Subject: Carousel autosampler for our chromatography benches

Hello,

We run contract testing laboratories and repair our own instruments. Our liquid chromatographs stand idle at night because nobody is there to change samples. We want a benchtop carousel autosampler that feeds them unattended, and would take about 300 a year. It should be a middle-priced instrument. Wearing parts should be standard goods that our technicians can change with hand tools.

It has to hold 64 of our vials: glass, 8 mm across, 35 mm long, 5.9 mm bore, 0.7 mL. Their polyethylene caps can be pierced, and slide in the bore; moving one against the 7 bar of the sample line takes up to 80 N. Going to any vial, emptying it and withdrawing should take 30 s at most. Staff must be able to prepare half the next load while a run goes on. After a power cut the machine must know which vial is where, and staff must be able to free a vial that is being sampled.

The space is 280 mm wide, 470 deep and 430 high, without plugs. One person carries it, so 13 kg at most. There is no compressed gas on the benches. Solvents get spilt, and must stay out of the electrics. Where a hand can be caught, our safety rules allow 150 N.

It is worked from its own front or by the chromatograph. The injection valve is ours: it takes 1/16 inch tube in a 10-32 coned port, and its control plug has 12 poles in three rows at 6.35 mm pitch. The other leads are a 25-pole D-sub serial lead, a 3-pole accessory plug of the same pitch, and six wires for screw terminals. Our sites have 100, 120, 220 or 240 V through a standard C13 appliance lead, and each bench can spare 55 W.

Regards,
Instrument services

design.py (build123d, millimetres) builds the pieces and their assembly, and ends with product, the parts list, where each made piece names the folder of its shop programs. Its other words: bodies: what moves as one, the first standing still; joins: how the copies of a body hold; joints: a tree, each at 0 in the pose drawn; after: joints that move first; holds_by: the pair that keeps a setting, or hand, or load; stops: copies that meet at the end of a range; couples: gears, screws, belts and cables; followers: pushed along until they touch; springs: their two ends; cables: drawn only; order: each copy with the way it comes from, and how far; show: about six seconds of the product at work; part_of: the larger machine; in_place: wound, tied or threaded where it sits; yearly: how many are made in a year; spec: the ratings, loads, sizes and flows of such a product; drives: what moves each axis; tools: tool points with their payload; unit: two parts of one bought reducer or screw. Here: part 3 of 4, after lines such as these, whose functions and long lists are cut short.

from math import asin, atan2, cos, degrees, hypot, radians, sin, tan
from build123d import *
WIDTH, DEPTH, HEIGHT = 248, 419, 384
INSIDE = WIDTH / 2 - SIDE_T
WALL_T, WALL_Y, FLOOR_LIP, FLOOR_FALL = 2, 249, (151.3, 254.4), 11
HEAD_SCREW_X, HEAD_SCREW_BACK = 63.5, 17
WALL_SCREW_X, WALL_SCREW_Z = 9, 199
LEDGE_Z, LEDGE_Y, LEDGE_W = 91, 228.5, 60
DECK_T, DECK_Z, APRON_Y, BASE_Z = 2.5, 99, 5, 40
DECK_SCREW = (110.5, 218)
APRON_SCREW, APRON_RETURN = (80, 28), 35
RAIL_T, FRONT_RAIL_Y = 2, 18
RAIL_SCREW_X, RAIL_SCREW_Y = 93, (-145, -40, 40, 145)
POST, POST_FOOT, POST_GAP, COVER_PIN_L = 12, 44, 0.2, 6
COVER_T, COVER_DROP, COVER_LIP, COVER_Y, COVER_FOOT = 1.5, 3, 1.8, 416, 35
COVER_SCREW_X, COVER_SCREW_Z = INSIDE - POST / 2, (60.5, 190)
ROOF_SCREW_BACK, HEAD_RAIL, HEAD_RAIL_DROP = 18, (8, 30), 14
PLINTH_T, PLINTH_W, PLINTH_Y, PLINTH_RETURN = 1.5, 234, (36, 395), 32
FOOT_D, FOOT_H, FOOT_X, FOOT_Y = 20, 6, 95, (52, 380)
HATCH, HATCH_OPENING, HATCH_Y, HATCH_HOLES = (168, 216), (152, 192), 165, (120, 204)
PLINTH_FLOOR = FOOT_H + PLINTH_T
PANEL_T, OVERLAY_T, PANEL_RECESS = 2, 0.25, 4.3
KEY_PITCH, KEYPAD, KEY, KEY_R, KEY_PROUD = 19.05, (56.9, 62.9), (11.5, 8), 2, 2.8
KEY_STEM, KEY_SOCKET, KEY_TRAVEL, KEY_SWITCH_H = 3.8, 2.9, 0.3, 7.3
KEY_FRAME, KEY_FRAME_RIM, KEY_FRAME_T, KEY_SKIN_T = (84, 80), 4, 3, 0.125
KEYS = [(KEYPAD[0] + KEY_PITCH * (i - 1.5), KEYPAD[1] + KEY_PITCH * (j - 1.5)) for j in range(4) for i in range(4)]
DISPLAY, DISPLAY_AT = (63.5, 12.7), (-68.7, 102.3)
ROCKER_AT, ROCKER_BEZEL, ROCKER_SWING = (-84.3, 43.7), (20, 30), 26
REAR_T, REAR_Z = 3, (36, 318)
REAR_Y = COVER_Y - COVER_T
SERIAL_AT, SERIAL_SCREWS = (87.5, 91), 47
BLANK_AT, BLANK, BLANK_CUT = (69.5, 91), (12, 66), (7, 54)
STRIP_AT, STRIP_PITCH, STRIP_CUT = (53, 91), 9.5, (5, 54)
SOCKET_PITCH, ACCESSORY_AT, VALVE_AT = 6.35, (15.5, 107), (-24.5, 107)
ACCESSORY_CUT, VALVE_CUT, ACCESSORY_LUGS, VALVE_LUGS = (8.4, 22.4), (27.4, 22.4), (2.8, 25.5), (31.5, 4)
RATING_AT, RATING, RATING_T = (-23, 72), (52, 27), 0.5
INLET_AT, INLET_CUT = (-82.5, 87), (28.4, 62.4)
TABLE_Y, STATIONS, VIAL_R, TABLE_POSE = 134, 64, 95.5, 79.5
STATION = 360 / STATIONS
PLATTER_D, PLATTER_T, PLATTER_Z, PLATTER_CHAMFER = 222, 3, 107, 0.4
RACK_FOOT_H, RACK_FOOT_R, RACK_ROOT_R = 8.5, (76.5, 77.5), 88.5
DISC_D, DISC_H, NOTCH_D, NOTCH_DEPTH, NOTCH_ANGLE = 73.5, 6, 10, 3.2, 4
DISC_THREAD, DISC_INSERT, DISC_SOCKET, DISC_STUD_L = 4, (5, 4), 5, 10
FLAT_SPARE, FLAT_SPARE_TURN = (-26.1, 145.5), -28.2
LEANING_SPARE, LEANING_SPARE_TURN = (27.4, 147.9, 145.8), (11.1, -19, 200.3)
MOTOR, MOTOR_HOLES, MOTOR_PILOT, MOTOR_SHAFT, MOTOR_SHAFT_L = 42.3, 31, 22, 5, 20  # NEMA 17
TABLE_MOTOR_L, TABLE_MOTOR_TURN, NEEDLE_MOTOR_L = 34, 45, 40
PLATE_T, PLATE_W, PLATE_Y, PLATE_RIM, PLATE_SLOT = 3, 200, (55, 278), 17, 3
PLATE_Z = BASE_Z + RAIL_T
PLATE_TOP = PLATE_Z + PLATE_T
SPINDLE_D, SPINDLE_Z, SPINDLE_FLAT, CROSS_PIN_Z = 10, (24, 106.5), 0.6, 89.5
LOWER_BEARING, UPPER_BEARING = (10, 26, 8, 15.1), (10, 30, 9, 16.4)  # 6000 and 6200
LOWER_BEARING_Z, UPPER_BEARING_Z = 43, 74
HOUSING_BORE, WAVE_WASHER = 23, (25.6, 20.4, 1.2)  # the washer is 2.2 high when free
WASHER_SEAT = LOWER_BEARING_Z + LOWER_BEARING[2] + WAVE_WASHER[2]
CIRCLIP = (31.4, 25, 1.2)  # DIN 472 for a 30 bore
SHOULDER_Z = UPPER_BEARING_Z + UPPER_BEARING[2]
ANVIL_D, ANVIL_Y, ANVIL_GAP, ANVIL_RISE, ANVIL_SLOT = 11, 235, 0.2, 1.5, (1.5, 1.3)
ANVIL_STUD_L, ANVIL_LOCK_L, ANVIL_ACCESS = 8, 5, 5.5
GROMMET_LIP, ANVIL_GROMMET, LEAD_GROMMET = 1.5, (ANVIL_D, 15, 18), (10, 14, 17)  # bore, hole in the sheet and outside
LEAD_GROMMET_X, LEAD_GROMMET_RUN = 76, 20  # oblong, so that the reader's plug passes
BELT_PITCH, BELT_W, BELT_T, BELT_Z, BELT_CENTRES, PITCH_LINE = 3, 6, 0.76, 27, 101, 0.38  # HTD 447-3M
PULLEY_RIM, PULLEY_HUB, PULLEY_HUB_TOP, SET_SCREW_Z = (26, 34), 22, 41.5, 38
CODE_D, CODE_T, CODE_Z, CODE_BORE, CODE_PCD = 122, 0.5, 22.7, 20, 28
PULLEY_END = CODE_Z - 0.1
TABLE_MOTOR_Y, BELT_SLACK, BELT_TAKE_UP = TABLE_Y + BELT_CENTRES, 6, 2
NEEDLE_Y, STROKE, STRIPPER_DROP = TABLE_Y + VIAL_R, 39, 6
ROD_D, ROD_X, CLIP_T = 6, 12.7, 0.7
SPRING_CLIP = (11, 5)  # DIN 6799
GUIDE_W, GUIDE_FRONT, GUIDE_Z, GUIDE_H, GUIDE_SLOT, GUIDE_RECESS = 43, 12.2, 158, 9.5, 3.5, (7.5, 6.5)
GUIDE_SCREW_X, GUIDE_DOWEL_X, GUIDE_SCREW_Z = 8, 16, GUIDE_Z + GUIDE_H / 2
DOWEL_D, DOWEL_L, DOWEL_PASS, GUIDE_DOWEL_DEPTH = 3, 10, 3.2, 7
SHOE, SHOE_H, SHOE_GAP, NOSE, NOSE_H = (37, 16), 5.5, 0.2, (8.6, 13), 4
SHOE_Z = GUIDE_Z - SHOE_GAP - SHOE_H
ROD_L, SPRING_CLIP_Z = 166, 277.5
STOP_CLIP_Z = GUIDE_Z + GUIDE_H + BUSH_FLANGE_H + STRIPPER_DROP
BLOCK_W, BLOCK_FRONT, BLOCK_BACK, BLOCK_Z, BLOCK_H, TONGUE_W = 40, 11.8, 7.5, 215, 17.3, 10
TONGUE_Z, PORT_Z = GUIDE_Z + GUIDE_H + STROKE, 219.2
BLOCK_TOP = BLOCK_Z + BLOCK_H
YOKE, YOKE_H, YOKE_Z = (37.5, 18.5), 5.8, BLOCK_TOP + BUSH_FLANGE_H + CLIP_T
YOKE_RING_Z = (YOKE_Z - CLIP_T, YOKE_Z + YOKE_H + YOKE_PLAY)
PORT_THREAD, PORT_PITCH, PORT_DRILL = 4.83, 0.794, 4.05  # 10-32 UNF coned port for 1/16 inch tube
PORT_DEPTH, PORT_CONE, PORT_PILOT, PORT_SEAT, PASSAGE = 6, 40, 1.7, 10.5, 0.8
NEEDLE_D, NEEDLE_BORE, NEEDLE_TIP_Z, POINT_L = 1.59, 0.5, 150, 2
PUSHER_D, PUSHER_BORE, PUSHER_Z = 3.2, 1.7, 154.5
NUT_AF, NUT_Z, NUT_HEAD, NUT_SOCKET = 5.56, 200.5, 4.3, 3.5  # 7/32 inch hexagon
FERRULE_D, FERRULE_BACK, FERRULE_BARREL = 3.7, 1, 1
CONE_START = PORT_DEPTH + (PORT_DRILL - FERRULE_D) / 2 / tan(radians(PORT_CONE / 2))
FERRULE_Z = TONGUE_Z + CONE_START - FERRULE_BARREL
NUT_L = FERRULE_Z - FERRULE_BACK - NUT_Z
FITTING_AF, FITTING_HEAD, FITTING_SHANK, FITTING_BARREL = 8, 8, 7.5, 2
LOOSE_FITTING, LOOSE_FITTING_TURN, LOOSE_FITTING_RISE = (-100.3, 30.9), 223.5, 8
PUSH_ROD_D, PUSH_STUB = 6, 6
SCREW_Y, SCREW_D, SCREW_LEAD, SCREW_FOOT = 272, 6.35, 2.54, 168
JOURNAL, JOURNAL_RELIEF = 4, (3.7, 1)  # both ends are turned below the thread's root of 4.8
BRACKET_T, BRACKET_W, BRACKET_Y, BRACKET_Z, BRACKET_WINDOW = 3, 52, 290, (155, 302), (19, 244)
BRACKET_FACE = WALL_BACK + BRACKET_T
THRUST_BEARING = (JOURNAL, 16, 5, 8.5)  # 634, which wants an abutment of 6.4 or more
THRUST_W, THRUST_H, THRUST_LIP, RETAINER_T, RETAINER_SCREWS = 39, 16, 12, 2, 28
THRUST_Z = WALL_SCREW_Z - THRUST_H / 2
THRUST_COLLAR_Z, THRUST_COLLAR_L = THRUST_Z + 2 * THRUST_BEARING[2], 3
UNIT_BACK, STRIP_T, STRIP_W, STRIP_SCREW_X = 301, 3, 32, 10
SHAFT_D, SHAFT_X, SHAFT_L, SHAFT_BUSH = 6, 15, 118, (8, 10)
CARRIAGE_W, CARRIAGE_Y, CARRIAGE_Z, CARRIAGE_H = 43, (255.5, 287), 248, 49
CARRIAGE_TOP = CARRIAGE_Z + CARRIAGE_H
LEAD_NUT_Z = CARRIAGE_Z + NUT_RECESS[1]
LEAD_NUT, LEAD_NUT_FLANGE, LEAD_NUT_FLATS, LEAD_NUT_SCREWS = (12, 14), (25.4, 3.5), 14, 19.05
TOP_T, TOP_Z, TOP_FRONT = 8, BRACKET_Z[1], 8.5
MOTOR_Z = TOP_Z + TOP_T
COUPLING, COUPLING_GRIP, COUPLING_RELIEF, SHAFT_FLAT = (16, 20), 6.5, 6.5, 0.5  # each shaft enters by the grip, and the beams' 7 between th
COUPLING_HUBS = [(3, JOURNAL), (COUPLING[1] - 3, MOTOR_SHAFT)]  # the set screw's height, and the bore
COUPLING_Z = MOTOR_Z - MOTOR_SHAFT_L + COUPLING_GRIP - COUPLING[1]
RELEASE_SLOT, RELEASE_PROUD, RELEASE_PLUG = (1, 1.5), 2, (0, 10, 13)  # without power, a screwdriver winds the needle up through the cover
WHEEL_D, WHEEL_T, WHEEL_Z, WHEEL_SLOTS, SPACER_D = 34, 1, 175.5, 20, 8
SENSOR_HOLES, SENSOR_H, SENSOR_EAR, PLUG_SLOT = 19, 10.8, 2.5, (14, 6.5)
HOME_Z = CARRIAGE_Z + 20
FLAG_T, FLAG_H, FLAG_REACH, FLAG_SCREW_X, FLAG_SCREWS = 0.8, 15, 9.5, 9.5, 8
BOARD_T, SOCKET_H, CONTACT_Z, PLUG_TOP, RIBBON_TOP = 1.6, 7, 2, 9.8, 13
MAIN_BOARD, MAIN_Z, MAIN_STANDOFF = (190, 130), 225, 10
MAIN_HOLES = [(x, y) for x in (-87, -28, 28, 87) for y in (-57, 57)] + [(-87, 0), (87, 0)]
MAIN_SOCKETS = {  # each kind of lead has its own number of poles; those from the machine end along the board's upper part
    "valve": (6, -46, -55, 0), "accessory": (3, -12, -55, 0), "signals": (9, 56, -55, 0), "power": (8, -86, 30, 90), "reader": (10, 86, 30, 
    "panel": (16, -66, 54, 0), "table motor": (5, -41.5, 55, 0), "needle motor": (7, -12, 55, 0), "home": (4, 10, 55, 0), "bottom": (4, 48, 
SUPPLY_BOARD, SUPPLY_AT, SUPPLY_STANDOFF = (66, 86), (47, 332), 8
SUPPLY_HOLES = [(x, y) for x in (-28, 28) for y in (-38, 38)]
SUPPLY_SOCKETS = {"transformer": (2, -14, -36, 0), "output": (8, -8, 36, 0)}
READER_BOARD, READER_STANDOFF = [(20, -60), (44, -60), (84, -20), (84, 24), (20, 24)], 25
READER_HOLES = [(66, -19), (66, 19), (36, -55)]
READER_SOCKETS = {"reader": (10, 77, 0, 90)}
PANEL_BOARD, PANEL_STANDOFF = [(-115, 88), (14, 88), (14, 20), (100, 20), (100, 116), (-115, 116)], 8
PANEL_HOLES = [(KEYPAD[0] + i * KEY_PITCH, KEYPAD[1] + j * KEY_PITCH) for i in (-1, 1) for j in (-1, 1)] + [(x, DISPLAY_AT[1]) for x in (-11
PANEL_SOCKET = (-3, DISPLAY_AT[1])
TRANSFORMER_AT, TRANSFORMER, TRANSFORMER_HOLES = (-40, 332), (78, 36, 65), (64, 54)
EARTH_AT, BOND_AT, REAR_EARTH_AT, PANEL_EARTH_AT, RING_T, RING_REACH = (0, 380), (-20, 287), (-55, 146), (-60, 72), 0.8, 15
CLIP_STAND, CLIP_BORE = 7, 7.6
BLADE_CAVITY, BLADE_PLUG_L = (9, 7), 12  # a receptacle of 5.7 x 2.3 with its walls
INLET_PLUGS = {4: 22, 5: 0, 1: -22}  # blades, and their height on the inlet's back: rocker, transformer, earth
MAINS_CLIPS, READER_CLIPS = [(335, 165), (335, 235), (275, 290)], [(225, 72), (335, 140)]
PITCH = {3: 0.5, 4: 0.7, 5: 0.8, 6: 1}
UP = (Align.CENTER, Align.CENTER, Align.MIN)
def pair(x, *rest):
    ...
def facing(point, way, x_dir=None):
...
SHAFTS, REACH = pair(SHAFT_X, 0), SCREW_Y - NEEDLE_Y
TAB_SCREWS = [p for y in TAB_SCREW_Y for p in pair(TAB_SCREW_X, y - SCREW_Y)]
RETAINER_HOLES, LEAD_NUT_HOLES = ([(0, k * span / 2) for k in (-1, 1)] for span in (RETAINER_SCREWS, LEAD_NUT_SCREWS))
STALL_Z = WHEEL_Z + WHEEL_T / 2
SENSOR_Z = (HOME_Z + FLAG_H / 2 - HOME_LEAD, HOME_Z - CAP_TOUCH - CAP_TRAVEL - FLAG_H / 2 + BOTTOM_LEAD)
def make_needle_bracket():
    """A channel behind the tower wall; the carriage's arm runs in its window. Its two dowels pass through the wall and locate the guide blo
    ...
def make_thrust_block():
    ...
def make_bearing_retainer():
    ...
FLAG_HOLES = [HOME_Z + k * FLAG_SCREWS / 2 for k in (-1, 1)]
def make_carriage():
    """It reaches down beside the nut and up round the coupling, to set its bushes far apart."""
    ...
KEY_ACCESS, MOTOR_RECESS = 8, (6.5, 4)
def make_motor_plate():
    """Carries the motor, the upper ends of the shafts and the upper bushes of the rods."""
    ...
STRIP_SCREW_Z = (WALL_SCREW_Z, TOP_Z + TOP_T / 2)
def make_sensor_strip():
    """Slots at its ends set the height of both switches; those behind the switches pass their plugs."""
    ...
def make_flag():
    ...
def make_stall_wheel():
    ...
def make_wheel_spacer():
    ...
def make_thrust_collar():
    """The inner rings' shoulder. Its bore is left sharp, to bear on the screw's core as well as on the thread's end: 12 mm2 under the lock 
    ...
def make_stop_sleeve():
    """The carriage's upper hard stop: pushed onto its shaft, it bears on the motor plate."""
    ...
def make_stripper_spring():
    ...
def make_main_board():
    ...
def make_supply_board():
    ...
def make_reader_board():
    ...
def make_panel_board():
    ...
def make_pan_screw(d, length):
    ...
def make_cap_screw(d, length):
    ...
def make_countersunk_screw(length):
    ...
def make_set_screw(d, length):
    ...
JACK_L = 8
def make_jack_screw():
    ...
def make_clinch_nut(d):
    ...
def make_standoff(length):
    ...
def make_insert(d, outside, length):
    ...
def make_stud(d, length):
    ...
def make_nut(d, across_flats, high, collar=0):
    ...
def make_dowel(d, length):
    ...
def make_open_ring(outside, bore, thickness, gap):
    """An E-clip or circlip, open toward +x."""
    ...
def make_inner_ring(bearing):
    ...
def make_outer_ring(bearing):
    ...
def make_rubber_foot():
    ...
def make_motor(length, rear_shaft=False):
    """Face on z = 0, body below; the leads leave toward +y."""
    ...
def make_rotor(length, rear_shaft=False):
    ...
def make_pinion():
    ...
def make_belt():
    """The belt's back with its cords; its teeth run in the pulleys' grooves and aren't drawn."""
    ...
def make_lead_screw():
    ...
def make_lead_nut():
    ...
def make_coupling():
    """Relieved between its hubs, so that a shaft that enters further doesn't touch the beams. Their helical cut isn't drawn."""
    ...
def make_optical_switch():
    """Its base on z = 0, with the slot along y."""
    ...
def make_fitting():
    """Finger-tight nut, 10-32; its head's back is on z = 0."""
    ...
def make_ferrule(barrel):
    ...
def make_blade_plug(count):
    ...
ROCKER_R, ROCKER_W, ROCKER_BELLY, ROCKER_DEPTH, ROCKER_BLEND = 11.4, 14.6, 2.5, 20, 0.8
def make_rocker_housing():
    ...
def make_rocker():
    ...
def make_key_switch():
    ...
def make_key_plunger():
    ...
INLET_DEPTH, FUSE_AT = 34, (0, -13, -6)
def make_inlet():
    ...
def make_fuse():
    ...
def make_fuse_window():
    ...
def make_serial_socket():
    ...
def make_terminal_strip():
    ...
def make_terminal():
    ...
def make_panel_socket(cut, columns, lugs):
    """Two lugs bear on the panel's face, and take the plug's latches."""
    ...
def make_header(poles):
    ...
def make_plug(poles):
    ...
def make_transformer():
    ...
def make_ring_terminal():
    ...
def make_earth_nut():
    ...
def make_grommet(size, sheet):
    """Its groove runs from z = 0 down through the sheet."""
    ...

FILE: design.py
def make_oblong_grommet(size, run, sheet):
    bore, groove, outside = size
    with BuildPart() as grommet:
        for width, z, height, taper in ((outside, 0, GROMMET_LIP, 40), (groove, 0, -sheet, 0), (outside, -sheet, -GROMMET_LIP, 40)):
            with BuildSketch(Plane.XY.offset(z)):
                SlotCenterToCenter(run, width, rotation=90)
            extrude(amount=height, taper=taper)
        with BuildSketch():
            SlotCenterToCenter(run, bore, rotation=90)
        extrude(amount=sheet + GROMMET_LIP, both=True, mode=Mode.SUBTRACT)
    return grommet.part


def make_cable_clip():
    with BuildPart() as clip:
        Box(18, 18, 1.5, align=UP)
        with BuildSketch(Plane.XZ):
            with Locations((0, CLIP_STAND)):
                Circle(CLIP_BORE / 2 + 1.2)
                Rectangle(5, CLIP_STAND, align=(Align.CENTER, Align.MAX))
                Circle(CLIP_BORE / 2, mode=Mode.SUBTRACT)
                Rectangle(4, CLIP_BORE, align=(Align.CENTER, Align.MIN), mode=Mode.SUBTRACT)
        extrude(amount=4, both=True)
    return clip.part


# Places

FLIP = Rot(180, 0, 0)
FRONT, BACK, RIGHT, LEFT, TOP, BOTTOM = (0, -1, 0), (0, 1, 0), (1, 0, 0), (-1, 0, 0), (0, 0, 1), (0, 0, -1)
TABLE = Pos(0, TABLE_Y) * Rot(0, 0, TABLE_POSE)
NEEDLE, UNIT, PANEL = Pos(0, NEEDLE_Y), Pos(0, SCREW_Y), FACE.location
SCREW = UNIT * Rot(0, 0, 90)
TABLE_ROTOR = Pos(0, TABLE_MOTOR_Y, PLATE_TOP) * FLIP
TABLE_MOTOR = TABLE_ROTOR * Rot(0, 0, 180 - TABLE_MOTOR_TURN)
NEEDLE_MOTOR = Pos(0, SCREW_Y, MOTOR_Z) * Rot(0, 180, 0)
MAIN = facing((0, REAR_Y - MAIN_STANDOFF, MAIN_Z), FRONT, RIGHT)
SUPPLY = Pos(*SUPPLY_AT, FOOT_H + SUPPLY_STANDOFF)
READER = Pos(0, TABLE_Y, PLATE_TOP - READER_STANDOFF - BOARD_T)
KEYBOARD = PANEL * Pos(0, 0, -OVERLAY_T - PANEL_STANDOFF - BOARD_T)
KEY_PLACES = [KEYBOARD * Pos(*key, BOARD_T) for key in KEYS]
ROCKER = PANEL * Pos(*ROCKER_AT)
SWITCHES = [facing((0, UNIT_BACK, z), FRONT, RIGHT) for z in SENSOR_Z] + [facing((BRACKET_W / 2 - BRACKET_T, SCREW_Y, STALL_Z), LEFT, TOP)]
FITTING = facing((0, NEEDLE_Y - BLOCK_FRONT + CONE_START - FITTING_BARREL - FITTING_SHANK - FITTING_HEAD, PORT_Z), BACK, TOP)
LOOSE = Pos(*LOOSE_FITTING, DECK_Z + FITTING_AF / 2 - 0.06) * Rot(0, 0, LOOSE_FITTING_TURN) * Rot(0, 90 - LOOSE_FITTING_RISE, 0) * Rot(0, 0, 90)
CLIPS = [facing((-INSIDE, *at), RIGHT, across) for at, across in zip(MAINS_CLIPS, (BACK, BACK, TOP))]
CLIPS += [facing((x, *at), LEFT, across) for x, at, across in zip((INSIDE - RAIL_T, INSIDE), READER_CLIPS, (TOP, BACK))]
EARTH_STUDS = [  # the stud's head, its sheet, and the turns of its ring terminals: two on the plinth, then housing, rear panel and control panel
    (Pos(*EARTH_AT, FOOT_H), PLINTH_T, [0]), (Pos(*BOND_AT, FOOT_H), PLINTH_T, [0]), (Pos(-RAIL_SCREW_X, BOND_AT[1], BASE_Z), RAIL_T, [180, 225, 270]),
    (facing((REAR_EARTH_AT[0], REAR_Y, REAR_EARTH_AT[1]), FRONT, TOP), REAR_T, [0]), (PANEL * Pos(*PANEL_EARTH_AT, -OVERLAY_T) * FLIP, PANEL_T, [0])]
RINGS = [place * Pos(0, 0, sheet + k * RING_T) * Rot(0, 0, turn) for place, sheet, turns in EARTH_STUDS for k, turn in enumerate(turns)]


def rear(at, out=0):
    return facing((at[0], REAR_Y + out, at[1]), BACK, LEFT)


SOCKETS = {f"{board} {name}": (poles, place * Pos(x, y, BOARD_T) * Rot(0, 0, turn))
           for board, place, sockets in (("Main", MAIN, MAIN_SOCKETS), ("Supply", SUPPLY, SUPPLY_SOCKETS), ("Reader", READER, READER_SOCKETS))
           for name, (poles, x, y, turn) in sockets.items()}
SOCKETS["Panel ribbon"] = (16, KEYBOARD * Pos(*PANEL_SOCKET) * FLIP)
POLES = sorted({poles for poles, _ in SOCKETS.values()})
ON_INLET = {count: rear(INLET_AT) * Pos(0, height, -INLET_DEPTH) for count, height in INLET_PLUGS.items()}
ON_ROCKER = ROCKER * Pos(0, 0, -ROCKER_DEPTH)


def sockets_of(poles):
    return [place for count, place in SOCKETS.values() if count == poles]


def copies_at(places, piece):
    return [place * piece for place in places]

if __name__ == "__main__":
    side_plate, side_rail, rack, key_cap, rod_bush = make_side_plate(), make_side_rail(), make_rack(), make_key_cap(), make_rod_bush()
    dowel, fitting, tube_ferrule = make_dowel(DOWEL_D, DOWEL_L), make_fitting(), make_ferrule(FITTING_BARREL)
    nut_3, nut_4, pan_3x6, pan_3x8, cap_3x8, cap_4x12 = make_clinch_nut(3), make_clinch_nut(4), make_pan_screw(3, 6), make_pan_screw(3, 8), make_cap_screw(3, 8), make_cap_screw(4, 12)
    set_3x4, cap_3x12, e_clip, stud = make_set_screw(3, 4), make_cap_screw(3, 12), make_open_ring(*SPRING_CLIP, CLIP_T, 4.1), make_stud(4, 12)
    on_keys = [place * Pos(0, 0, KEY_SWITCH_H - KEY_SOCKET) for place in KEY_PLACES]
    on_floor, on_roof = ([plane.location * Pos(*p) for p in pair(HEAD_SCREW_X, back)] for plane, back in ((FLOOR, HEAD_SCREW_BACK), (ROOF, ROOF_SCREW_BACK)))
    at_needle, at_screw = (lambda z: [NEEDLE * Pos(*p, z) for p in RODS]), (lambda places, z: [UNIT * Pos(*p, z) for p in places])
    assembly = Compound(children=[
        Location((INSIDE, 0, 0)) * side_plate,  # Side plate-1
        Location((-WIDTH / 2, 0, 0)) * side_plate,  # Side plate-2
        Location() * make_tower_wall(),  # Tower wall-1
        Location() * make_front_rail(),  # Front rail-1
        Location() * make_head_rail(),  # Head rail-1
        *copies_at([Pos(0, DECK_SCREW[1]) * Rot(0, 0, turn) for turn in (0, 180)], side_rail),  # Side rail
        *copies_at([Pos(*p) for p in pair(COVER_SCREW_X, POST_Y)], make_rear_post()),  # Rear post
        *copies_at([Pos(*p) * FLIP for p in pair(*DECK_SCREW, DECK_Z - DECK_T - RAIL_T)], nut_3),  # Housing nut
        Location((0, ANVIL_Y, LEDGE_Z - WALL_T)) * make_stud(4, ANVIL_STUD_L),  # Anvil stud-1
        *copies_at(CLIPS, make_cable_clip()),  # Cable clip
        Location() * make_plinth(),  # Plinth-1
        *copies_at([Pos(*p, BASE_Z - PLINTH_T) * FLIP for p in TAIL_SCREWS], nut_4),  # Plinth nut
        *copies_at([Pos(*p, PLINTH_FLOOR) for p in FEET], nut_3),  # Foot nut
        *copies_at([Pos(*p) for p in FEET], make_rubber_foot()),  # Rubber foot
        *copies_at([Pos(*p, 3.5) * FLIP for p in FEET], pan_3x8),  # Foot screw
        *copies_at([Pos(*p, PLINTH_FLOOR) for p in HATCH_SCREWS], nut_3),  # Hatch nut
        Location((0, HATCH_Y, FOOT_H - PLINTH_T)) * make_hatch(),  # Hatch-1
        *copies_at([Pos(*p, FOOT_H - PLINTH_T) * FLIP for p in HATCH_SCREWS], pan_3x6),  # Hatch screw
        *copies_at([Pos(*p, FOOT_H) for p in TRANSFORMER_STUDS], stud),  # Transformer stud
        Location((*TRANSFORMER_AT, PLINTH_FLOOR)) * make_transformer(),  # Transformer-1
        *copies_at([Pos(*p, PLINTH_FLOOR + 1.5) for p in TRANSFORMER_STUDS], make_nut(4, 7, 3.2, 1.8)),  # Transformer nut
        *copies_at([place for place, _, _ in EARTH_STUDS], stud),  # Earth stud
        *copies_at(RINGS, make_ring_terminal()),  # Earth terminal
        *copies_at([place * Pos(0, 0, sheet + len(turns) * RING_T) for place, sheet, turns in EARTH_STUDS], make_earth_nut()),  # Earth nut
        *copies_at([Pos(*p, FOOT_H) for p in SUPPLY_POSTS], make_standoff(SUPPLY_STANDOFF)),  # Supply standoff
        SUPPLY * make_supply_board(),  # Supply board-1
        *copies_at([SUPPLY * Pos(*p, BOARD_T) for p in SUPPLY_HOLES], pan_3x6),  # Supply screw
        *copies_at([Pos(*p, BASE_Z - PLINTH_T) * FLIP for p in PLATE_SCREWS], make_cap_screw(4, 10)),  # Plate screw
        *copies_at([Pos(*p, PLATE_Z) for p in TAIL_SCREWS], make_cap_screw(4, 8)),  # Rail screw
        Location() * make_drive_plate(),  # Drive plate-1
        *copies_at([Pos(x, TABLE_Y + y, PLATE_Z) * FLIP for x, y in HOUSING_SCREWS] + [Pos(*p, PLATE_TOP) for p in PLATE_SCREWS], nut_4),  # Plate nut
        Location((LEAD_GROMMET_X, TABLE_Y, PLATE_TOP)) * make_oblong_grommet(LEAD_GROMMET, LEAD_GROMMET_RUN, PLATE_T),  # Lead grommet-1
        Location((0, TABLE_Y, 0)) * make_bearing_housing(),  # Bearing housing-1
        *copies_at([Pos(x, TABLE_Y + y, FLANGE_TOP) for x, y in HOUSING_SCREWS], cap_4x12),  # Flange screw
        Location((0, TABLE_Y, LOWER_BEARING_Z)) * make_outer_ring(LOWER_BEARING),  # Lower bearing outer ring-1
        Location((0, TABLE_Y, LOWER_BEARING_Z)) * make_inner_ring(LOWER_BEARING),  # Lower bearing inner ring-1
        Location((0, TABLE_Y, UPPER_BEARING_Z)) * make_outer_ring(UPPER_BEARING),  # Upper bearing outer ring-1
        Location((0, TABLE_Y, UPPER_BEARING_Z)) * make_inner_ring(UPPER_BEARING),  # Upper bearing inner ring-1
        Location((0, TABLE_Y, SHOULDER_Z)) * make_open_ring(*CIRCLIP, 6),  # Circlip-1
        Location((0, TABLE_Y, WASHER_SEAT - WAVE_WASHER[2])) * make_tube(*WAVE_WASHER),  # Wave washer-1
        TABLE * Pos(0, 0, UPPER_BEARING_Z - SLEEVE_L) * make_bearing_sleeve(),  # Bearing sleeve-1
        TABLE * make_spindle(),  # Spindle-1
        TABLE * make_hub(),  # Hub-1
        TABLE * facing((-10, 0, CROSS_PIN_Z), RIGHT) * make_tube(3, 1.8, 20),  # Cross pin-1
        TABLE * Pos(*HUB_DOWEL, PLATTER_Z - 0.2 - DOWEL_L) * dowel,  # Hub dowel-1
        TABLE * make_table_pulley(),  # Table pulley-1
        TABLE * facing((SPINDLE_D / 2 - SPINDLE_FLAT + 6, 0, SET_SCREW_Z), RIGHT) * make_set_screw(4, 6),  # Pulley set screw-1
        TABLE * Pos(0, 0, PULLEY_END - END_CAP_T) * make_end_cap(),  # End cap-1
        TABLE * Pos(0, 0, PULLEY_END - END_CAP_T) * FLIP * make_cap_screw(5, 12),  # End screw-1
        TABLE * Pos(0, 0, CODE_Z) * make_code_disc(),  # Code disc-1
        TABLE * Pos(*CODE_DOWEL, CODE_Z - 1) * dowel,  # Code dowel-1
        *copies_at([TABLE * Pos(*p, CODE_Z) * FLIP for p in CODE_SCREWS], pan_3x6),  # Code screw
        TABLE_MOTOR * make_motor(TABLE_MOTOR_L),  # Table motor-1
        TABLE_ROTOR * make_rotor(TABLE_MOTOR_L),  # Table rotor-1
        *copies_at([TABLE_MOTOR * Pos(*p, PLATE_T) for p in MOTOR_SCREWS], make_tube(7, 3.2, 0.5)),  # Motor washer
        *copies_at([TABLE_MOTOR * Pos(*p, PLATE_T + 0.5) for p in MOTOR_SCREWS], cap_3x8),  # Table motor screw
        Location((0, TABLE_MOTOR_Y, 0)) * make_pinion(),  # Pinion-1
        facing((MOTOR_SHAFT / 2 - SHAFT_FLAT + 4, TABLE_MOTOR_Y, SET_SCREW_Z), RIGHT) * set_3x4,  # Pinion set screw-1
        Location((0, TABLE_Y, BELT_Z)) * make_belt(),  # Belt-1
        *copies_at([Pos(*p, PLATE_TOP) * FLIP for p in READER_POSTS], make_standoff(READER_STANDOFF)),  # Reader standoff
        READER * make_reader_board(),  # Reader board-1
        *copies_at([READER * Pos(*p) * FLIP for p in READER_HOLES], pan_3x6),  # Reader screw
        Location((0, ANVIL_Y, ANVIL_Z)) * make_anvil(),  # Anvil-1
        Location((0, ANVIL_Y, LEDGE_Z - WALL_T + ANVIL_STUD_L + ANVIL_LOCK_L)) * make_set_screw(4, ANVIL_LOCK_L),  # Anvil screw-1
        Location() * make_deck(),  # Deck-1
        Location() * make_deck_seal(),  # Deck seal-1
        Location((0, TABLE_Y, DECK_Z)) * make_deck_collar(),  # Deck collar-1
        Location((0, ANVIL_Y, DECK_Z)) * make_grommet(ANVIL_GROMMET, DECK_T),  # Deck grommet-1
        *copies_at([Pos(*p) for p in pair(*APRON_SCREW, BASE_Z + DECK_T)], nut_3),  # Apron nut
        *copies_at([Pos(*p) * FLIP for p in pair(*APRON_SCREW, BASE_Z - RAIL_T)], pan_3x8),  # Apron screw
        *copies_at([Pos(*p) for p in pair(*DECK_SCREW, DECK_Z)], make_countersunk_screw(8)),  # Deck screw
        TABLE * Pos(0, 0, PLATTER_Z) * make_platter(),  # Platter-1
        *copies_at([TABLE * Pos(*p, PLATTER_Z) for p in RACK_PINS], make_rack_pin()),  # Rack pin
        *copies_at([TABLE * Pos(*p, PLATTER_Z) for p in HUB_SCREWS], make_countersunk_screw(10)),  # Platter screw
        TABLE * Pos(0, 0, PLATTER_Z) * Rot(0, 0, NOTCH_ANGLE) * make_centre_disc(),  # Centre disc-1
        TABLE * Pos(0, 0, PLATTER_Z) * FLIP * make_insert(DISC_THREAD, *DISC_INSERT),  # Disc insert-1
        TABLE * Pos(0, 0, PLATTER_Z + DISC_INSERT[1]) * make_set_screw(DISC_THREAD, DISC_STUD_L),  # Disc stud-1
        *copies_at([TABLE * Pos(0, 0, PLATTER_Z) * Rot(0, 0, 45 + 90 * k) for k in range(4)], rack),  # Rack
        Location((*FLAT_SPARE, PLATTER_Z + RACK_FOOT_H), (0, 0, FLAT_SPARE_TURN)) * rack,  # Rack-5
        Location(LEANING_SPARE, LEANING_SPARE_TURN) * rack,  # Rack-6
        NEEDLE * Pos(0, 0, GUIDE_Z) * make_guide_block(),  # Guide block-1
        *copies_at(at_needle(GUIDE_Z + GUIDE_H) + [place * FLIP for place in at_needle(TOP_Z)], rod_bush),  # Rod bush
        *copies_at(at_needle(SHOE_Z), make_guide_rod()),  # Guide rod
        *copies_at([place * Rot(0, 0, 90) for place in at_needle(STOP_CLIP_Z)], e_clip),  # Stop ring
        *copies_at([place * Rot(0, 0, 90) for place in at_needle(SPRING_CLIP_Z)], e_clip),  # Spring clip
        *copies_at(at_needle(SPRING_CLIP_Z + CLIP_T), make_stripper_spring()),  # Stripper spring
        NEEDLE * Pos(0, 0, SHOE_Z) * make_stripper_foot(),  # Stripper foot-1
        *copies_at([place * facing((0, -ROD_D / 2 - 4, 0), FRONT) for place in at_needle(SHOE_Z + SHOE_H / 2)], set_3x4),  # Foot set screw
        *copies_at([place * facing(Vector(out) * (ROD_D / 2 + 3), out) for place, out in zip(at_needle(SHOE_Z + SHOE_H / 2), (LEFT, RIGHT))], make_set_screw(3, 3)),  # Foot lock screw
        NEEDLE * Pos(0, 0, YOKE_Z) * make_yoke(),  # Yoke-1
        *copies_at([place * Rot(0, 0, 90) for z in YOKE_RING_Z for place in at_needle(z)], e_clip),  # Yoke ring
        NEEDLE * make_needle_block(),  # Needle block-1
        *copies_at(at_needle(BLOCK_TOP) + [place * FLIP for place in at_needle(BLOCK_Z)], rod_bush),  # Block bush
        NEEDLE * Pos(0, 0, BLOCK_TOP) * make_push_rod(),  # Push rod-1
        NEEDLE * Pos(0, 0, CARRIAGE_TOP) * make_cap_screw(4, 16),  # Push rod screw-1
        NEEDLE * Pos(0, 0, NUT_Z) * make_guide_nut(),  # Guide nut-1
        NEEDLE * Pos(0, 0, PUSHER_Z) * make_pusher_sleeve(),  # Pusher sleeve-1
        NEEDLE * Pos(0, 0, NEEDLE_TIP_Z) * make_needle(),  # Needle-1
        NEEDLE * Pos(0, 0, FERRULE_Z - FERRULE_BACK) * make_tube(FERRULE_D, NEEDLE_D, FERRULE_BACK),  # Back ferrule-1
        NEEDLE * Pos(0, 0, FERRULE_Z) * make_ferrule(FERRULE_BARREL),  # Front ferrule-1
        FITTING * fitting,  # Tube fitting-1
        LOOSE * fitting,  # Valve fitting-1
        *copies_at([place * Pos(0, 0, FITTING_HEAD + FITTING_SHANK) for place in (FITTING, LOOSE)], tube_ferrule),  # Tube ferrule
        UNIT * make_needle_bracket(),  # Needle bracket-1
        *copies_at([facing(p, FRONT) for p in pair(GUIDE_DOWEL_X, BRACKET_FACE, GUIDE_SCREW_Z)], dowel),  # Guide dowel
        UNIT * Pos(0, 0, THRUST_Z) * make_thrust_block(),  # Thrust block-1
        *copies_at([facing(p, FRONT, RIGHT) for p in pair(WALL_SCREW_X, WALL_Y, WALL_SCREW_Z)], make_pan_screw(4, 12)),  # Wall screw
        *copies_at([facing(p, BACK) for p in pair(GUIDE_SCREW_X, BRACKET_FACE, GUIDE_SCREW_Z)], cap_4x12),  # Guide screw
        *copies_at([UNIT * Pos(0, 0, THRUST_Z + k * THRUST_BEARING[2]) for k in (0, 1)], make_outer_ring(THRUST_BEARING)),  # Thrust bearing outer ring
        *copies_at([UNIT * Pos(0, 0, THRUST_Z + k * THRUST_BEARING[2]) for k in (0, 1)], make_inner_ring(THRUST_BEARING)),  # Thrust bearing inner ring
        UNIT * Pos(0, 0, THRUST_Z - RETAINER_T) * make_bearing_retainer(),  # Bearing retainer-1
        *copies_at([place * FLIP for place in at_screw(RETAINER_HOLES, THRUST_Z - RETAINER_T)], pan_3x8),  # Retainer screw
        *copies_at(at_screw(SHAFTS, THRUST_Z), make_dowel(SHAFT_D, SHAFT_L)),  # Carriage shaft
        *copies_at(at_screw(SHAFTS, CARRIAGE_TOP), make_stop_sleeve()),  # Stop sleeve
        SCREW * make_lead_screw(),  # Lead screw-1
        SCREW * Pos(0, 0, THRUST_COLLAR_Z) * make_thrust_collar(),  # Thrust collar-1
        SCREW * Pos(0, 0, WHEEL_Z + WHEEL_T) * make_wheel_spacer(),  # Wheel spacer-1
        SCREW * Pos(0, 0, WHEEL_Z) * make_stall_wheel(),  # Stall wheel-1
        SCREW * Pos(0, 0, WHEEL_Z) * FLIP * make_nut(4, 7, 3.2, 1.8),  # Lock nut-1
        SCREW * Pos(0, 0, COUPLING_Z) * make_coupling(),  # Coupling-1
        *copies_at([SCREW * facing((bore / 2 - SHAFT_FLAT + 5, 0, COUPLING_Z + z), RIGHT) for z, bore in COUPLING_HUBS], make_set_screw(3, 5)),  # Coupling set screw
        UNIT * Pos(0, 0, CARRIAGE_Z) * make_carriage(),  # Carriage-1
        *copies_at(at_screw(SHAFTS, CARRIAGE_Z) + at_screw(SHAFTS, CARRIAGE_TOP - SHAFT_BUSH[1]), make_tube(SHAFT_BUSH[0], SHAFT_D + 0.05, SHAFT_BUSH[1])),  # Carriage bush
        UNIT * Pos(0, 0, LEAD_NUT_Z) * make_lead_nut(),  # Lead nut-1
        *copies_at([place * FLIP for place in at_screw(LEAD_NUT_HOLES, LEAD_NUT_Z - LEAD_NUT_FLANGE[1])], make_cap_screw(3, 10)),  # Lead nut screw
        Location((0, CARRIAGE_Y[1], HOME_Z)) * make_flag(),  # Flag-1
        *copies_at([facing((FLAG_SCREW_X, CARRIAGE_Y[1] + FLAG_T, z), BACK) for z in FLAG_HOLES], pan_3x6),  # Flag screw
        UNIT * Pos(0, 0, TOP_Z) * make_motor_plate(),  # Motor plate-1
        *copies_at(at_screw(TAB_SCREWS, MOTOR_Z), cap_3x12),  # Tab screw
        NEEDLE_MOTOR * make_motor(NEEDLE_MOTOR_L, rear_shaft=True),  # Needle motor-1
        NEEDLE_MOTOR * Rot(0, 0, 90) * make_rotor(NEEDLE_MOTOR_L, rear_shaft=True),  # Needle rotor-1
        *copies_at([NEEDLE_MOTOR * Pos(*p, TOP_T - MOTOR_RECESS[1]) for p in MOTOR_SCREWS], cap_3x8),  # Needle motor screw
        Location((0, UNIT_BACK, 0)) * make_sensor_strip(),  # Sensor strip-1
        *copies_at([facing(p, BACK) for z in STRIP_SCREW_Z for p in pair(STRIP_SCREW_X, UNIT_BACK + STRIP_T, z)], pan_3x8),  # Strip screw
        *copies_at(SWITCHES, make_optical_switch()),  # Optical switch
        *copies_at([place * Pos(*p) for place in SWITCHES for p in pair(SENSOR_HOLES / 2, 0, SENSOR_EAR)], pan_3x6),  # Switch screw
        Location() * make_rear_panel(),  # Rear panel-1
        *copies_at([rear(p) for z in REAR_SCREW_Z for p in pair(COVER_SCREW_X, z)], make_countersunk_screw(10)),  # Rear screw
        *copies_at([MAIN * Pos(*p, -MAIN_STANDOFF) for p in MAIN_HOLES], make_standoff(MAIN_STANDOFF)),  # Main standoff
        MAIN * make_main_board(),  # Main board-1
        *copies_at([MAIN * Pos(*p, BOARD_T) for p in MAIN_HOLES], pan_3x6),  # Main screw
        rear(SERIAL_AT) * make_serial_socket(),  # Serial socket-1
        *copies_at([rear(p, 0.8) for p in JACK_SCREWS], make_jack_screw()),  # Jack screw
        *copies_at([rear(p, -REAR_T) * FLIP for p in JACK_SCREWS], make_nut(3, 5.5, 2.4)),  # Jack nut
        rear(BLANK_AT) * make_blanking_strip(),  # Blanking strip-1
        rear(STRIP_AT) * make_terminal_strip(),  # Terminal strip-1
        *copies_at([rear(STRIP_AT, 3.5) * Pos(0, STRIP_PITCH * (k - 2.5)) for k in range(6)], make_terminal()),  # Terminal
        *copies_at([rear(p, 3.5) for p in REAR_TAPS], pan_3x8),  # Terminal strip screw
        rear(ACCESSORY_AT) * make_panel_socket(ACCESSORY_CUT, 1, ACCESSORY_LUGS),  # Accessory socket-1
        rear(VALVE_AT) * make_panel_socket(VALVE_CUT, 4, VALVE_LUGS),  # Valve socket-1
        rear(RATING_AT) * make_rating_plate(),  # Rating plate-1
        rear(INLET_AT) * make_inlet(),  # Mains inlet-1
        rear(INLET_AT) * Pos(0, FUSE_AT[1] + 2, FUSE_AT[2]) * make_fuse(),  # Fuse-1
        rear(INLET_AT, 2.5) * Pos(0, FUSE_AT[1] + 2) * make_fuse_window(),  # Fuse window-1
        Location() * make_control_panel(),  # Control panel-1
        *copies_at([place * Pos(0, 0, WALL_T + PANEL_T) for place in on_floor], nut_4),  # Head nut
        *copies_at([place * FLIP for place in on_floor], make_pan_screw(4, 8)),  # Head screw
        *copies_at([place * Pos(0, 0, -COVER_T - PANEL_T - RAIL_T) * FLIP for place in on_roof], nut_3),  # Roof nut
        *copies_at([KEYBOARD * Pos(*p, BOARD_T) for p in PANEL_HOLES], make_standoff(PANEL_STANDOFF)),  # Panel standoff
        PANEL * make_overlay(),  # Overlay-1
        PANEL * Pos(*DISPLAY_AT, -OVERLAY_T - PANEL_T) * make_display_window(),  # Display window-1
        KEYBOARD * make_panel_board(),  # Panel board-1
        *copies_at([KEYBOARD * Pos(*p) * FLIP for p in PANEL_HOLES], pan_3x6),  # Panel screw
        *copies_at(KEY_PLACES, make_key_switch()),  # Key switch

        *copies_at(KEY_PLACES, make_key_plunger()),  # Key plunger
        *copies_at(on_keys[:-1], key_cap),  # Key cap
        on_keys[-1] * key_cap,  # Function key cap-1
        ROCKER * make_rocker_housing(),  # Mains switch-1
        ROCKER * Rot(ROCKER_SWING / 2, 0, 0) * make_rocker(),  # Rocker-1
        ROCKER * make_rocker_cap(),  # Rocker cap-1
        PANEL * Pos(*KEYPAD) * make_key_frame(),  # Key frame-1
        PANEL * Pos(*KEYPAD, KEY_FRAME_T) * make_key_skin(),  # Key skin-1
        *copies_at(sockets_of(2), make_header(2)),  # Header 2
        *copies_at(sockets_of(3), make_header(3)),  # Header 3
        *copies_at(sockets_of(4), make_header(4)),  # Header 4
        *copies_at(sockets_of(5), make_header(5)),  # Header 5
        *copies_at(sockets_of(6), make_header(6)),  # Header 6
        *copies_at(sockets_of(7), make_header(7)),  # Header 7
        *copies_at(sockets_of(8), make_header(8)),  # Header 8
        *copies_at(sockets_of(9), make_header(9)),  # Header 9
        *copies_at(sockets_of(10), make_header(10)),  # Header 10
        *copies_at(sockets_of(16), make_header(16)),  # Header 16
        *copies_at(sockets_of(2), make_plug(2)),  # Plug 2
        *copies_at(sockets_of(3), make_plug(3)),  # Plug 3
        *copies_at(sockets_of(4), make_plug(4)),  # Plug 4
        *copies_at(sockets_of(5), make_plug(5)),  # Plug 5
        *copies_at(sockets_of(6), make_plug(6)),  # Plug 6
        *copies_at(sockets_of(7), make_plug(7)),  # Plug 7
        *copies_at(sockets_of(8), make_plug(8)),  # Plug 8
        *copies_at(sockets_of(9), make_plug(9)),  # Plug 9
        *copies_at(sockets_of(10), make_plug(10)),  # Plug 10
        *copies_at(sockets_of(16), make_plug(16)),  # Plug 16
        *copies_at([ON_INLET[4], ON_ROCKER], make_blade_plug(4)),  # Mains plug
        ON_INLET[5] * make_blade_plug(5),  # Primary plug-1
        ON_INLET[1] * make_blade_plug(1),  # Earth plug-1
        Location() * make_cover(),  # Cover-1
        Location() * make_cover_seal(),  # Cover seal-1
        *copies_at([ROOF.location * Pos(*p) * FLIP for p in COVER_PINS], make_stud(3, COVER_PIN_L)),  # Cover pin
        ROOF.location * Pos(*RELEASE_AT) * make_grommet(RELEASE_PLUG, COVER_T),  # Release plug-1
        *copies_at([rear(p, COVER_T) for z in COVER_SCREW_Z for p in pair(COVER_SCREW_X, z)], make_pan_screw(4, 12)),  # Cover screw
        *copies_at(on_roof, pan_3x8),  # Roof screw
    ])


# The product

def each(name, first, last=None):
    """Copies by name: each("Pin", 8) is Pin-1 to Pin-8, each("Pin", 3, 4) is Pin-3 and Pin-4."""
    return [f"{name}-{k}" for k in (range(first, last + 1) if last else range(1, first + 1))]


def one(*names):
    return [f"{name}-1" for name in names]


def put(copies, way=None, travel=30):
    step = {"put": [copies] if isinstance(copies, str) else copies}
    return step | {"from": list(way), "travel": travel} if way else step


def group(name, *steps):
    return {"group": name, "steps": list(steps)}


def joined(copies, to, how):
    return [[copy, to, how] for copy in copies]


def thread(male, d, pitch, start, end):
    return {"male": male, "d": d, "pitch": pitch, "from": list(start), "to": list(end)}


def spot(place, *point):
    return [round(v, 2) for v in (place * Pos(*point)).position]


def way_of(place, *way):
    return [round(v, 4) for v in (place * Pos(*way)).position - place.position]


def socket_copy(kind, name):
    poles = SOCKETS[name][0]
    return f"{kind} {poles}-{[n for n in SOCKETS if SOCKETS[n][0] == poles].index(name) + 1}"


def on_board(kind, board):
    return [socket_copy(kind, name) for name in SOCKETS if name.startswith(board)]


def plug_end(name, sense, aside=0):
    """Where a cable leaves (1) or reaches (-1) the pins of a header, through its plug."""
    place = SOCKETS[name][1]
    return [(spot(place, aside, 0, z), way_of(place, 0, 0, sense)) for z in (CONTACT_Z / 2, RIBBON_TOP)][::sense]


def blade_end(place, sense):
    """Where a cable leaves (1) or reaches (-1) the blades of the inlet or the rocker, through its plug."""
    return [(spot(place, 0, 0, z), way_of(place, 0, 0, -sense)) for z in (0, -BLADE_PLUG_L)][::sense]


def cable(d, finish, *points):
    return {"d": d, "finish": finish, "through": [["frame", list(point), list(way)] for point, way in points]}


def ring_end(number, sense):
    """Where an earth lead leaves (1) or reaches (-1) the barrel of a ring terminal."""
    return spot(RINGS[number - 1], -RING_REACH, 0, 2), way_of(RINGS[number - 1], -sense, 0, 0)


def through_clips(clips, ways, stand=CLIP_STAND):
    return [(spot(clip, 0, 0, stand), way) for clip, way in zip(clips, ways)]


def lead_from_rear(at, depth, plug, d, aside=0):
    """From a rear socket, in a loop, up to its plug on the main board."""
    end = plug_end(plug, -1, aside)
    (x, _, z), _ = end[0]
    return cable(d, "grey plastic", ((at[0], REAR_Y - depth, at[1]), FRONT), (((at[0] + x) / 2, 366, (at[1] + z) / 2), TOP), *end)


BEIGE, DARK, BLACK, STAINLESS, ALUMINIUM = "#d6d0bc paint", "#2b3033 paint", "#141414 plastic", "stainless steel", "aluminium"
SHEET, PLATE, FREE_CUTTING, ACETAL = "aluminium 5052-H32", "aluminium 6061-T6", "stainless steel 303", "acetal (POM)"
MADE = {
    "Side plate": (SHEET, BEIGE), "Tower wall": (SHEET, BEIGE), "Front rail": (SHEET, BEIGE), "Side rail": (SHEET, BEIGE), "Rear post": (PLATE, BEIGE),
    "Deck": (SHEET, BEIGE), "Cover": (SHEET, BEIGE), "Control panel": (SHEET, ALUMINIUM), "Plinth": ("steel DC01", DARK), "Rear panel": (SHEET, DARK),
    "Blanking strip": ("PET", BLACK), "Rating plate": (SHEET, ALUMINIUM), "Overlay": ("PET", "#45484c plastic"), "Display window": ("acrylic", "#24060b plastic"),
    "Key frame": (SHEET, ALUMINIUM), "Key skin": ("PET", "clear"), "Key cap": ("ABS", "#c9b58c plastic"), "Rack": ("PP", BLACK), "Platter": (PLATE, ALUMINIUM), "Rack pin": (FREE_CUTTING, STAINLESS), "Centre disc": (ACETAL, BLACK),
    "Spindle": (FREE_CUTTING, STAINLESS), "Hub": (PLATE, ALUMINIUM), "Bearing housing": (PLATE, ALUMINIUM), "Bearing sleeve": (FREE_CUTTING, STAINLESS),
    "Table pulley": (PLATE, "black anodised aluminium"), "Code disc": ("stainless steel 304", STAINLESS), "Deck collar": (PLATE, ALUMINIUM), "Anvil": (ACETAL, "white plastic"),
    "Drive plate": (SHEET, ALUMINIUM), "Guide block": (FREE_CUTTING, STAINLESS), "Stripper foot": (FREE_CUTTING, STAINLESS), "Yoke": (FREE_CUTTING, STAINLESS),
    "Needle block": ("stainless steel 316", STAINLESS), "Guide rod": (FREE_CUTTING, STAINLESS),
    "Push rod": (FREE_CUTTING, STAINLESS), "Guide nut": ("stainless steel 316", STAINLESS), "Pusher sleeve": ("stainless steel 316", STAINLESS),
    "Needle bracket": (SHEET, ALUMINIUM), "Thrust block": (PLATE, ALUMINIUM),
    "Bearing retainer": ("stainless steel 304", STAINLESS), "Carriage": (PLATE, ALUMINIUM), "Motor plate": (PLATE, ALUMINIUM), "Sensor strip": (SHEET, ALUMINIUM),
    "Flag": ("stainless steel 304", STAINLESS), "Stall wheel": ("stainless steel 304", STAINLESS), "Wheel spacer": (FREE_CUTTING, STAINLESS), "Stop sleeve": (ACETAL, BLACK),
    "Stripper spring": ("stainless steel 304", STAINLESS), "Main board": ("FR4", "green plastic"), "Supply board": ("FR4", "green plastic"),
    "Reader board": ("FR4", "green plastic"), "Panel board": ("FR4", "green plastic"), "End cap": (FREE_CUTTING, STAINLESS),
    "Head rail": (SHEET, BEIGE), "Hatch": ("steel DC01", DARK), "Thrust collar": (FREE_CUTTING, STAINLESS)}
STANDARD = {
    "CLINCH M3": ("Housing nut", "Foot nut", "Apron nut", "Roof nut", "Hatch nut"), "CLINCH M4": ("Plinth nut", "Plate nut", "Head nut"), "STUD M4x12": ("Transformer stud", "Earth stud"),
    "STUD M4x8": ("Anvil stud",), "STUD M3x6": ("Cover pin",), "ISO4032 M3": ("Jack nut",), "ISO4026 M4x5": ("Anvil screw",), "ISO4762 M4x10": ("Plate screw",),
    "STANDOFF M3x8": ("Supply standoff", "Panel standoff"), "STANDOFF M3x10": ("Main standoff",), "STANDOFF M3x25": ("Reader standoff",),
    "ISO7045 M3x6": ("Supply screw", "Code screw", "Reader screw", "Flag screw", "Switch screw", "Main screw", "Panel screw", "Hatch screw"),
    "ISO7045 M3x8": ("Foot screw", "Apron screw", "Retainer screw", "Strip screw", "Terminal strip screw", "Roof screw"),
    "ISO7045 M4x8": ("Head screw",), "ISO7045 M4x12": ("Wall screw", "Cover screw"), "ISO10642 M3x8": ("Deck screw",), "ISO10642 M3x10": ("Platter screw", "Rear screw"),
    "ISO4762 M3x8": ("Table motor screw", "Needle motor screw"), "ISO4762 M3x10": ("Lead nut screw",), "ISO4762 M3x12": ("Tab screw",), "ISO4762 M4x8": ("Rail screw",),
    "ISO4762 M4x12": ("Flange screw", "Guide screw"), "ISO4762 M4x16": ("Push rod screw",), "ISO4762 M5x12": ("End screw",),
    "ISO4026 M3x3": ("Foot lock screw",), "ISO4026 M3x4": ("Pinion set screw", "Foot set screw"), "ISO4026 M3x5": ("Coupling set screw",), "ISO4026 M4x6": ("Pulley set screw",),
    "ISO4026 M4x10": ("Disc stud",), "INSERT M4x4": ("Disc insert",), "ISO10511 M4": ("Transformer nut", "Lock nut"),
    "ISO7089 M3": ("Motor washer",), "ISO2338 3x10": ("Hub dowel", "Code dowel", "Guide dowel"), "DIN6799 5": ("Spring clip", "Stop ring", "Yoke ring"),
    "BEARING 6000": ("Lower bearing outer ring", "Lower bearing inner ring"), "BEARING 6200": ("Upper bearing outer ring", "Upper bearing inner ring")}
STEPPER, LEAD_SET = "stepper motor NEMA 17, 34 long, 1.8 degree, 12 V 0.4 A, 0.26 N m", "lead screw 6.35 x 2.54 lead, two starts, root 4.8, with machined ends and acetal flange nut"
NEEDLE_STEPPER = "stepper motor NEMA 17, 40 long, 1.8 degree, 1 A, 0.42 N m, with a screwdriver slot in its rear shaft"
SCREW_BEARING = "deep-groove ball bearing 634, 4 x 16 x 5, shielded"
INLET = "power entry module IEC 60320 C14 with 100/120/220/240 V selector card, slow fuse 6 x 32 0.5 A and its window"
KEY_UNIT, ROCKER_UNIT = "tactile key switch 12 x 12 x 7.3 with square stem and return dome, 1.3 N", "rocker switch, two poles 10 apart with a barrier, 250 V 6 A, snap-in"
STRIP_UNIT, FITTING_UNIT = "feed-through barrier terminal strip, 6 ways, 9.5 pitch", "finger-tight fitting 10-32 with ferrule, for 1/16 inch tube"
UNITS = {  # name: (what is bought, material, finish, grams)
    "Table motor": (STEPPER, "steel", "black paint", 175), "Table rotor": (STEPPER, "steel", "steel", 55),
    "Needle motor": (NEEDLE_STEPPER, "steel", "black paint", 215), "Needle rotor": (NEEDLE_STEPPER, "steel", "steel", 65),
    "Needle": ("side-port needle, 1/16 inch x 0.5 bore x 67, closed conical point", "stainless steel 316", STAINLESS, 0.9),
    "Lead screw": (LEAD_SET, STAINLESS, STAINLESS, 18), "Lead nut": (LEAD_SET, ACETAL, BLACK, 3),
    "Thrust bearing outer ring": (SCREW_BEARING, "bearing steel 100Cr6", "steel", 3.7), "Thrust bearing inner ring": (SCREW_BEARING, "bearing steel 100Cr6", "steel", 1.6),
    "Pinion": ("timing pulley HTD 3M, 16 teeth, bore 5", ALUMINIUM, ALUMINIUM, 6), "Belt": ("toothed belt HTD 447-3M-6", "rubber CR", "black rubber", 7),
    "Coupling": ("beam coupling 16 x 20, bores 4 and 5, relieved", ALUMINIUM, ALUMINIUM, 9), "Carriage shaft": ("hardened and ground shaft 6 h6 x 118", "hardened shaft steel", "chrome", 26),
    "Carriage bush": ("polymer sleeve bush 6 x 8 x 10", ACETAL, "#e6dca0 plastic", 0.3), "Circlip": ("circlip DIN 472 30 x 1.2", "spring steel", "blackened steel", 2),
    **dict.fromkeys(("Rod bush", "Block bush"), ("polymer flange bush 6 x 8 x 8, flange 12 x 1", ACETAL, "#e6dca0 plastic", 0.3)),
    "Cross pin": ("spring pin ISO 8752 3 x 20", "spring steel", "blackened steel", 0.7),
    "Optical switch": ("slotted optical switch 5 V with leads, slot 3.2", "PC", BLACK, 2), "Transformer": ("mains transformer EI 78, 100/120/220/240 V to 18 V, 50 VA, with thermal fuse", "steel", "dark grey paint", 1400),
    "Mains inlet": (INLET, "PA6-GF30 V0", BLACK, 55), "Fuse": (INLET, "glass", "nickel", 2), "Fuse window": (INLET, "PC", "clear", 1),
    "Mains switch": (ROCKER_UNIT, "PA6 V0", BLACK, 10), "Rocker": (ROCKER_UNIT, "PC V0", "#c4101e plastic", 2),
    "Key switch": (KEY_UNIT, "PBT-GF30", BLACK, 0.8), "Key plunger": (KEY_UNIT, ACETAL, "white plastic", 0.2),
    "Serial socket": ("D-sub socket, 25 poles, solder cups", "steel", "nickel", 12), "Jack screw": ("D-sub jack screw M3 x 8", "brass", "nickel", 1),
    "Terminal strip": (STRIP_UNIT, "PBT-GF30", BLACK, 12), "Terminal": (STRIP_UNIT, "brass", "nickel", 1.2),
    "Accessory socket": ("panel socket, 3 poles, 6.35 pitch, snap-in", "PA6", "white plastic", 4), "Valve socket": ("panel socket, 12 poles, 6.35 pitch, snap-in", "PA6", "white plastic", 12),
    "Tube fitting": (FITTING_UNIT, ACETAL, BLACK, 0.7), "Valve fitting": (FITTING_UNIT, ACETAL, BLACK, 0.7), "Tube ferrule": (FITTING_UNIT, "PEEK", "#b89c74 plastic", 0.03),
    "Front ferrule": ("front ferrule for 1/16 inch tube", "stainless steel 316", STAINLESS, 0.12), "Back ferrule": ("back ferrule for 1/16 inch tube", "stainless steel 316", STAINLESS, 0.07),
    "Rubber foot": ("screw-on rubber foot 20 x 6 with steel insert", "rubber", "black rubber", 2), "Earth terminal": ("crimp ring terminal M4", "copper", "tin", 1),
    "Cable clip": ("self-adhesive cable clip for 7 mm", "PA6", "white plastic", 1), "Earth nut": ("nut M4 with captive toothed washer", "steel", "zinc steel", 1),
    "Wave washer": ("wave spring washer for a 26 mm bearing, 2.2 high free, 40 N at 1.2", "spring steel", "blackened steel", 0.5),
    "Deck seal": ("solvent-resistant fluorosilicone sealant", "silicone", "#8a8578 plastic", 1),
    "Cover seal": ("solvent-resistant polysulfide sealant, with primer", "rubber", "#8a8578 rubber", 6),
    "Rocker cap": ("soft splash cap for a rocker switch with a 20 x 30 bezel", "silicone", "clear", 2),
    "Mains plug": ("keyed push-on plug, 4 poles for 4.8 blades at 10 x 8, 250 V 6 A", "PA6 V0", "white plastic", 4),
    "Primary plug": ("keyed push-on plug, 5 poles for 4.8 blades at 10 x 8, 250 V 6 A", "PA6 V0", "white plastic", 5),
    "Earth plug": ("insulated locking receptacle for a 4.8 blade", "PA6 V0", "yellow plastic", 1),
    "Deck grommet": ("rubber grommet, bore 11, for a 15 hole in 2.5 sheet", "rubber EPDM", "black rubber", 0.8),
    "Release plug": ("blind rubber grommet for a 10 hole in 1.5 sheet", "rubber EPDM", "#b9b6ab rubber", 0.6),
    "Lead grommet": ("oblong rubber grommet, bore 10 x 30, for a 14 x 34 slot in 3 sheet", "rubber EPDM", "black rubber", 1.5),
    **{f"Header {n}": (f"keyed board header, {n} poles, 3 A" if n < 16 else "box header, 2 x 8 poles", "PA6", "white plastic" if n < 16 else BLACK, round(0.15 * n, 1)) for n in POLES},
    **{f"Plug {n}": (f"keyed crimp plug, {n} poles, 3 A" if n < 16 else "ribbon plug, 2 x 8 poles", "PA6", "white plastic" if n < 16 else "grey plastic", round(0.12 * n, 1)) for n in POLES}}
MOTOR_THREADS = [thread(False, 3, 0.5, (*p, 0), (*p, -6)) for p in MOTOR_SCREWS]
PORT_TAP = PORT_DEPTH - 1.5 * PORT_PITCH
THREADS = {
    "Table motor": MOTOR_THREADS, "Needle motor": MOTOR_THREADS, "Jack screw": [thread(True, 3, 0.5, (0, 0, 0), (0, 0, -JACK_L))],
    "Pinion": [thread(False, 3, 0.5, (7, 0, SET_SCREW_Z), (MOTOR_SHAFT / 2, 0, SET_SCREW_Z))],
    "Coupling": [thread(False, 3, 0.5, (COUPLING[0] / 2, 0, z), (bore / 2, 0, z)) for z, bore in COUPLING_HUBS],
    "Lead screw": [thread(True, JOURNAL, PITCH[JOURNAL], (0, 0, SCREW_FOOT), (0, 0, SCREW_FOOT + 10))],
    "Tube fitting": [thread(True, PORT_THREAD, PORT_PITCH, (0, 0, FITTING_HEAD), (0, 0, FITTING_HEAD + FITTING_SHANK))],
    "Guide nut": [thread(True, PORT_THREAD, PORT_PITCH, (0, 0, NUT_HEAD + NUT_RELIEF[1]), (0, 0, NUT_L))],
    "Push rod": [thread(True, 4, 0.7, (0, 0, -STUB_RELIEF[1]), (0, 0, -PUSH_STUB))],
    "Needle block": [thread(False, PORT_THREAD, PORT_PITCH, (0, 0, TONGUE_Z), (0, 0, TONGUE_Z + PORT_TAP)), thread(False, 4, 0.7, (0, 0, BLOCK_TOP), (0, 0, BLOCK_TOP - tap_depths(4, PUSH_STUB)[0])),
                     thread(False, PORT_THREAD, PORT_PITCH, (0, -BLOCK_FRONT, PORT_Z), (0, PORT_TAP - BLOCK_FRONT, PORT_Z))],
    "Spindle": [thread(False, DISC_THREAD, 0.7, (0, 0, SPINDLE_Z[1]), (0, 0, SPINDLE_Z[1] - tap_depths(DISC_THREAD, STUD_GRIP)[0])),
                thread(False, 5, 0.8, (0, 0, SPINDLE_Z[0]), (0, 0, SPINDLE_Z[0] + tap_depths(5, END_SCREW_GRIP)[0]))],
    "Earth nut": [thread(False, 4, 0.7, (0, 0, 0), (0, 0, 4))]}
PIECES = {name: {"folder": name.lower().replace(" ", "_"), "material": material, "finish": finish} for name, (material, finish) in MADE.items()}
PIECES["Function key cap"] = PIECES["Key cap"] | {"finish": "#f6f0d0 plastic"}
PIECES |= {name: {"bought": size} for size, names in STANDARD.items() for name in names}
PIECES |= {name: dict(zip(("bought", "material", "finish", "grams"), row)) for name, row in UNITS.items()}
for name, threads in THREADS.items():
    PIECES[name]["threads"] = threads
PIECES["Valve fitting"] |= {"threads": THREADS["Tube fitting"], "hosted": True}  # it goes into port 1 of the chromatograph's injection valve
for name in ("Circlip", "Stop ring", "Yoke ring", "Wave washer", "Rocker cap", "Key skin"):
    PIECES[name]["flexible"] = True

CAPS = each("Key cap", 15) + one("Function key cap")
OUTWARD, INWARD = way_of(PANEL, 0, 0, 1), way_of(PANEL, 0, 0, -1)
FLOOR_UP, FLOOR_DOWN, ROOF_UP, ROOF_DOWN = (way_of(plane.location, 0, 0, sense) for plane in (FLOOR, ROOF) for sense in (1, -1))
REAR_PLUGS = [socket_copy("Plug", f"Main {name}") for name in ("valve", "accessory", "signals")]
RADIAL = way_of(TABLE, 1, 0, 0)
FIRST_STATION = (90 - TABLE_POSE - STATION / 2) % STATION
TUBE_END = FITTING_HEAD + FITTING_SHANK + FITTING_BARREL + PORT_SEAT - CONE_START
TRANSFER_TUBE = [((-18.8, 176.5, 209.6), (-0.65, -0.6, -0.5)), ((-38, 157, 177), (-0.2, -0.3, -0.93)), ((-34.5, 143.5, 138.5), (0.35, -0.5, -0.8)), ((-15, 111, 117), (0.45, -0.87, -0.2)),
                 ((-5.5, 75.3, 117.6), (0.15, -0.97, 0.2)), ((-4, 53, 131), (-0.45, -0.5, 0.75)), ((-25, 41.6, 139.3), (-0.97, -0.2, -0.1)), ((-56, 37.7, 128), (-0.88, -0.16, -0.45)), ((-82, 37, 109), (-0.85, -0.15, -0.5))]

product = {
    "name": "HPLC carousel autosampler, 64 vials",
    "yearly": 300,
    "part_of": "liquid chromatograph",
    "pieces": PIECES,
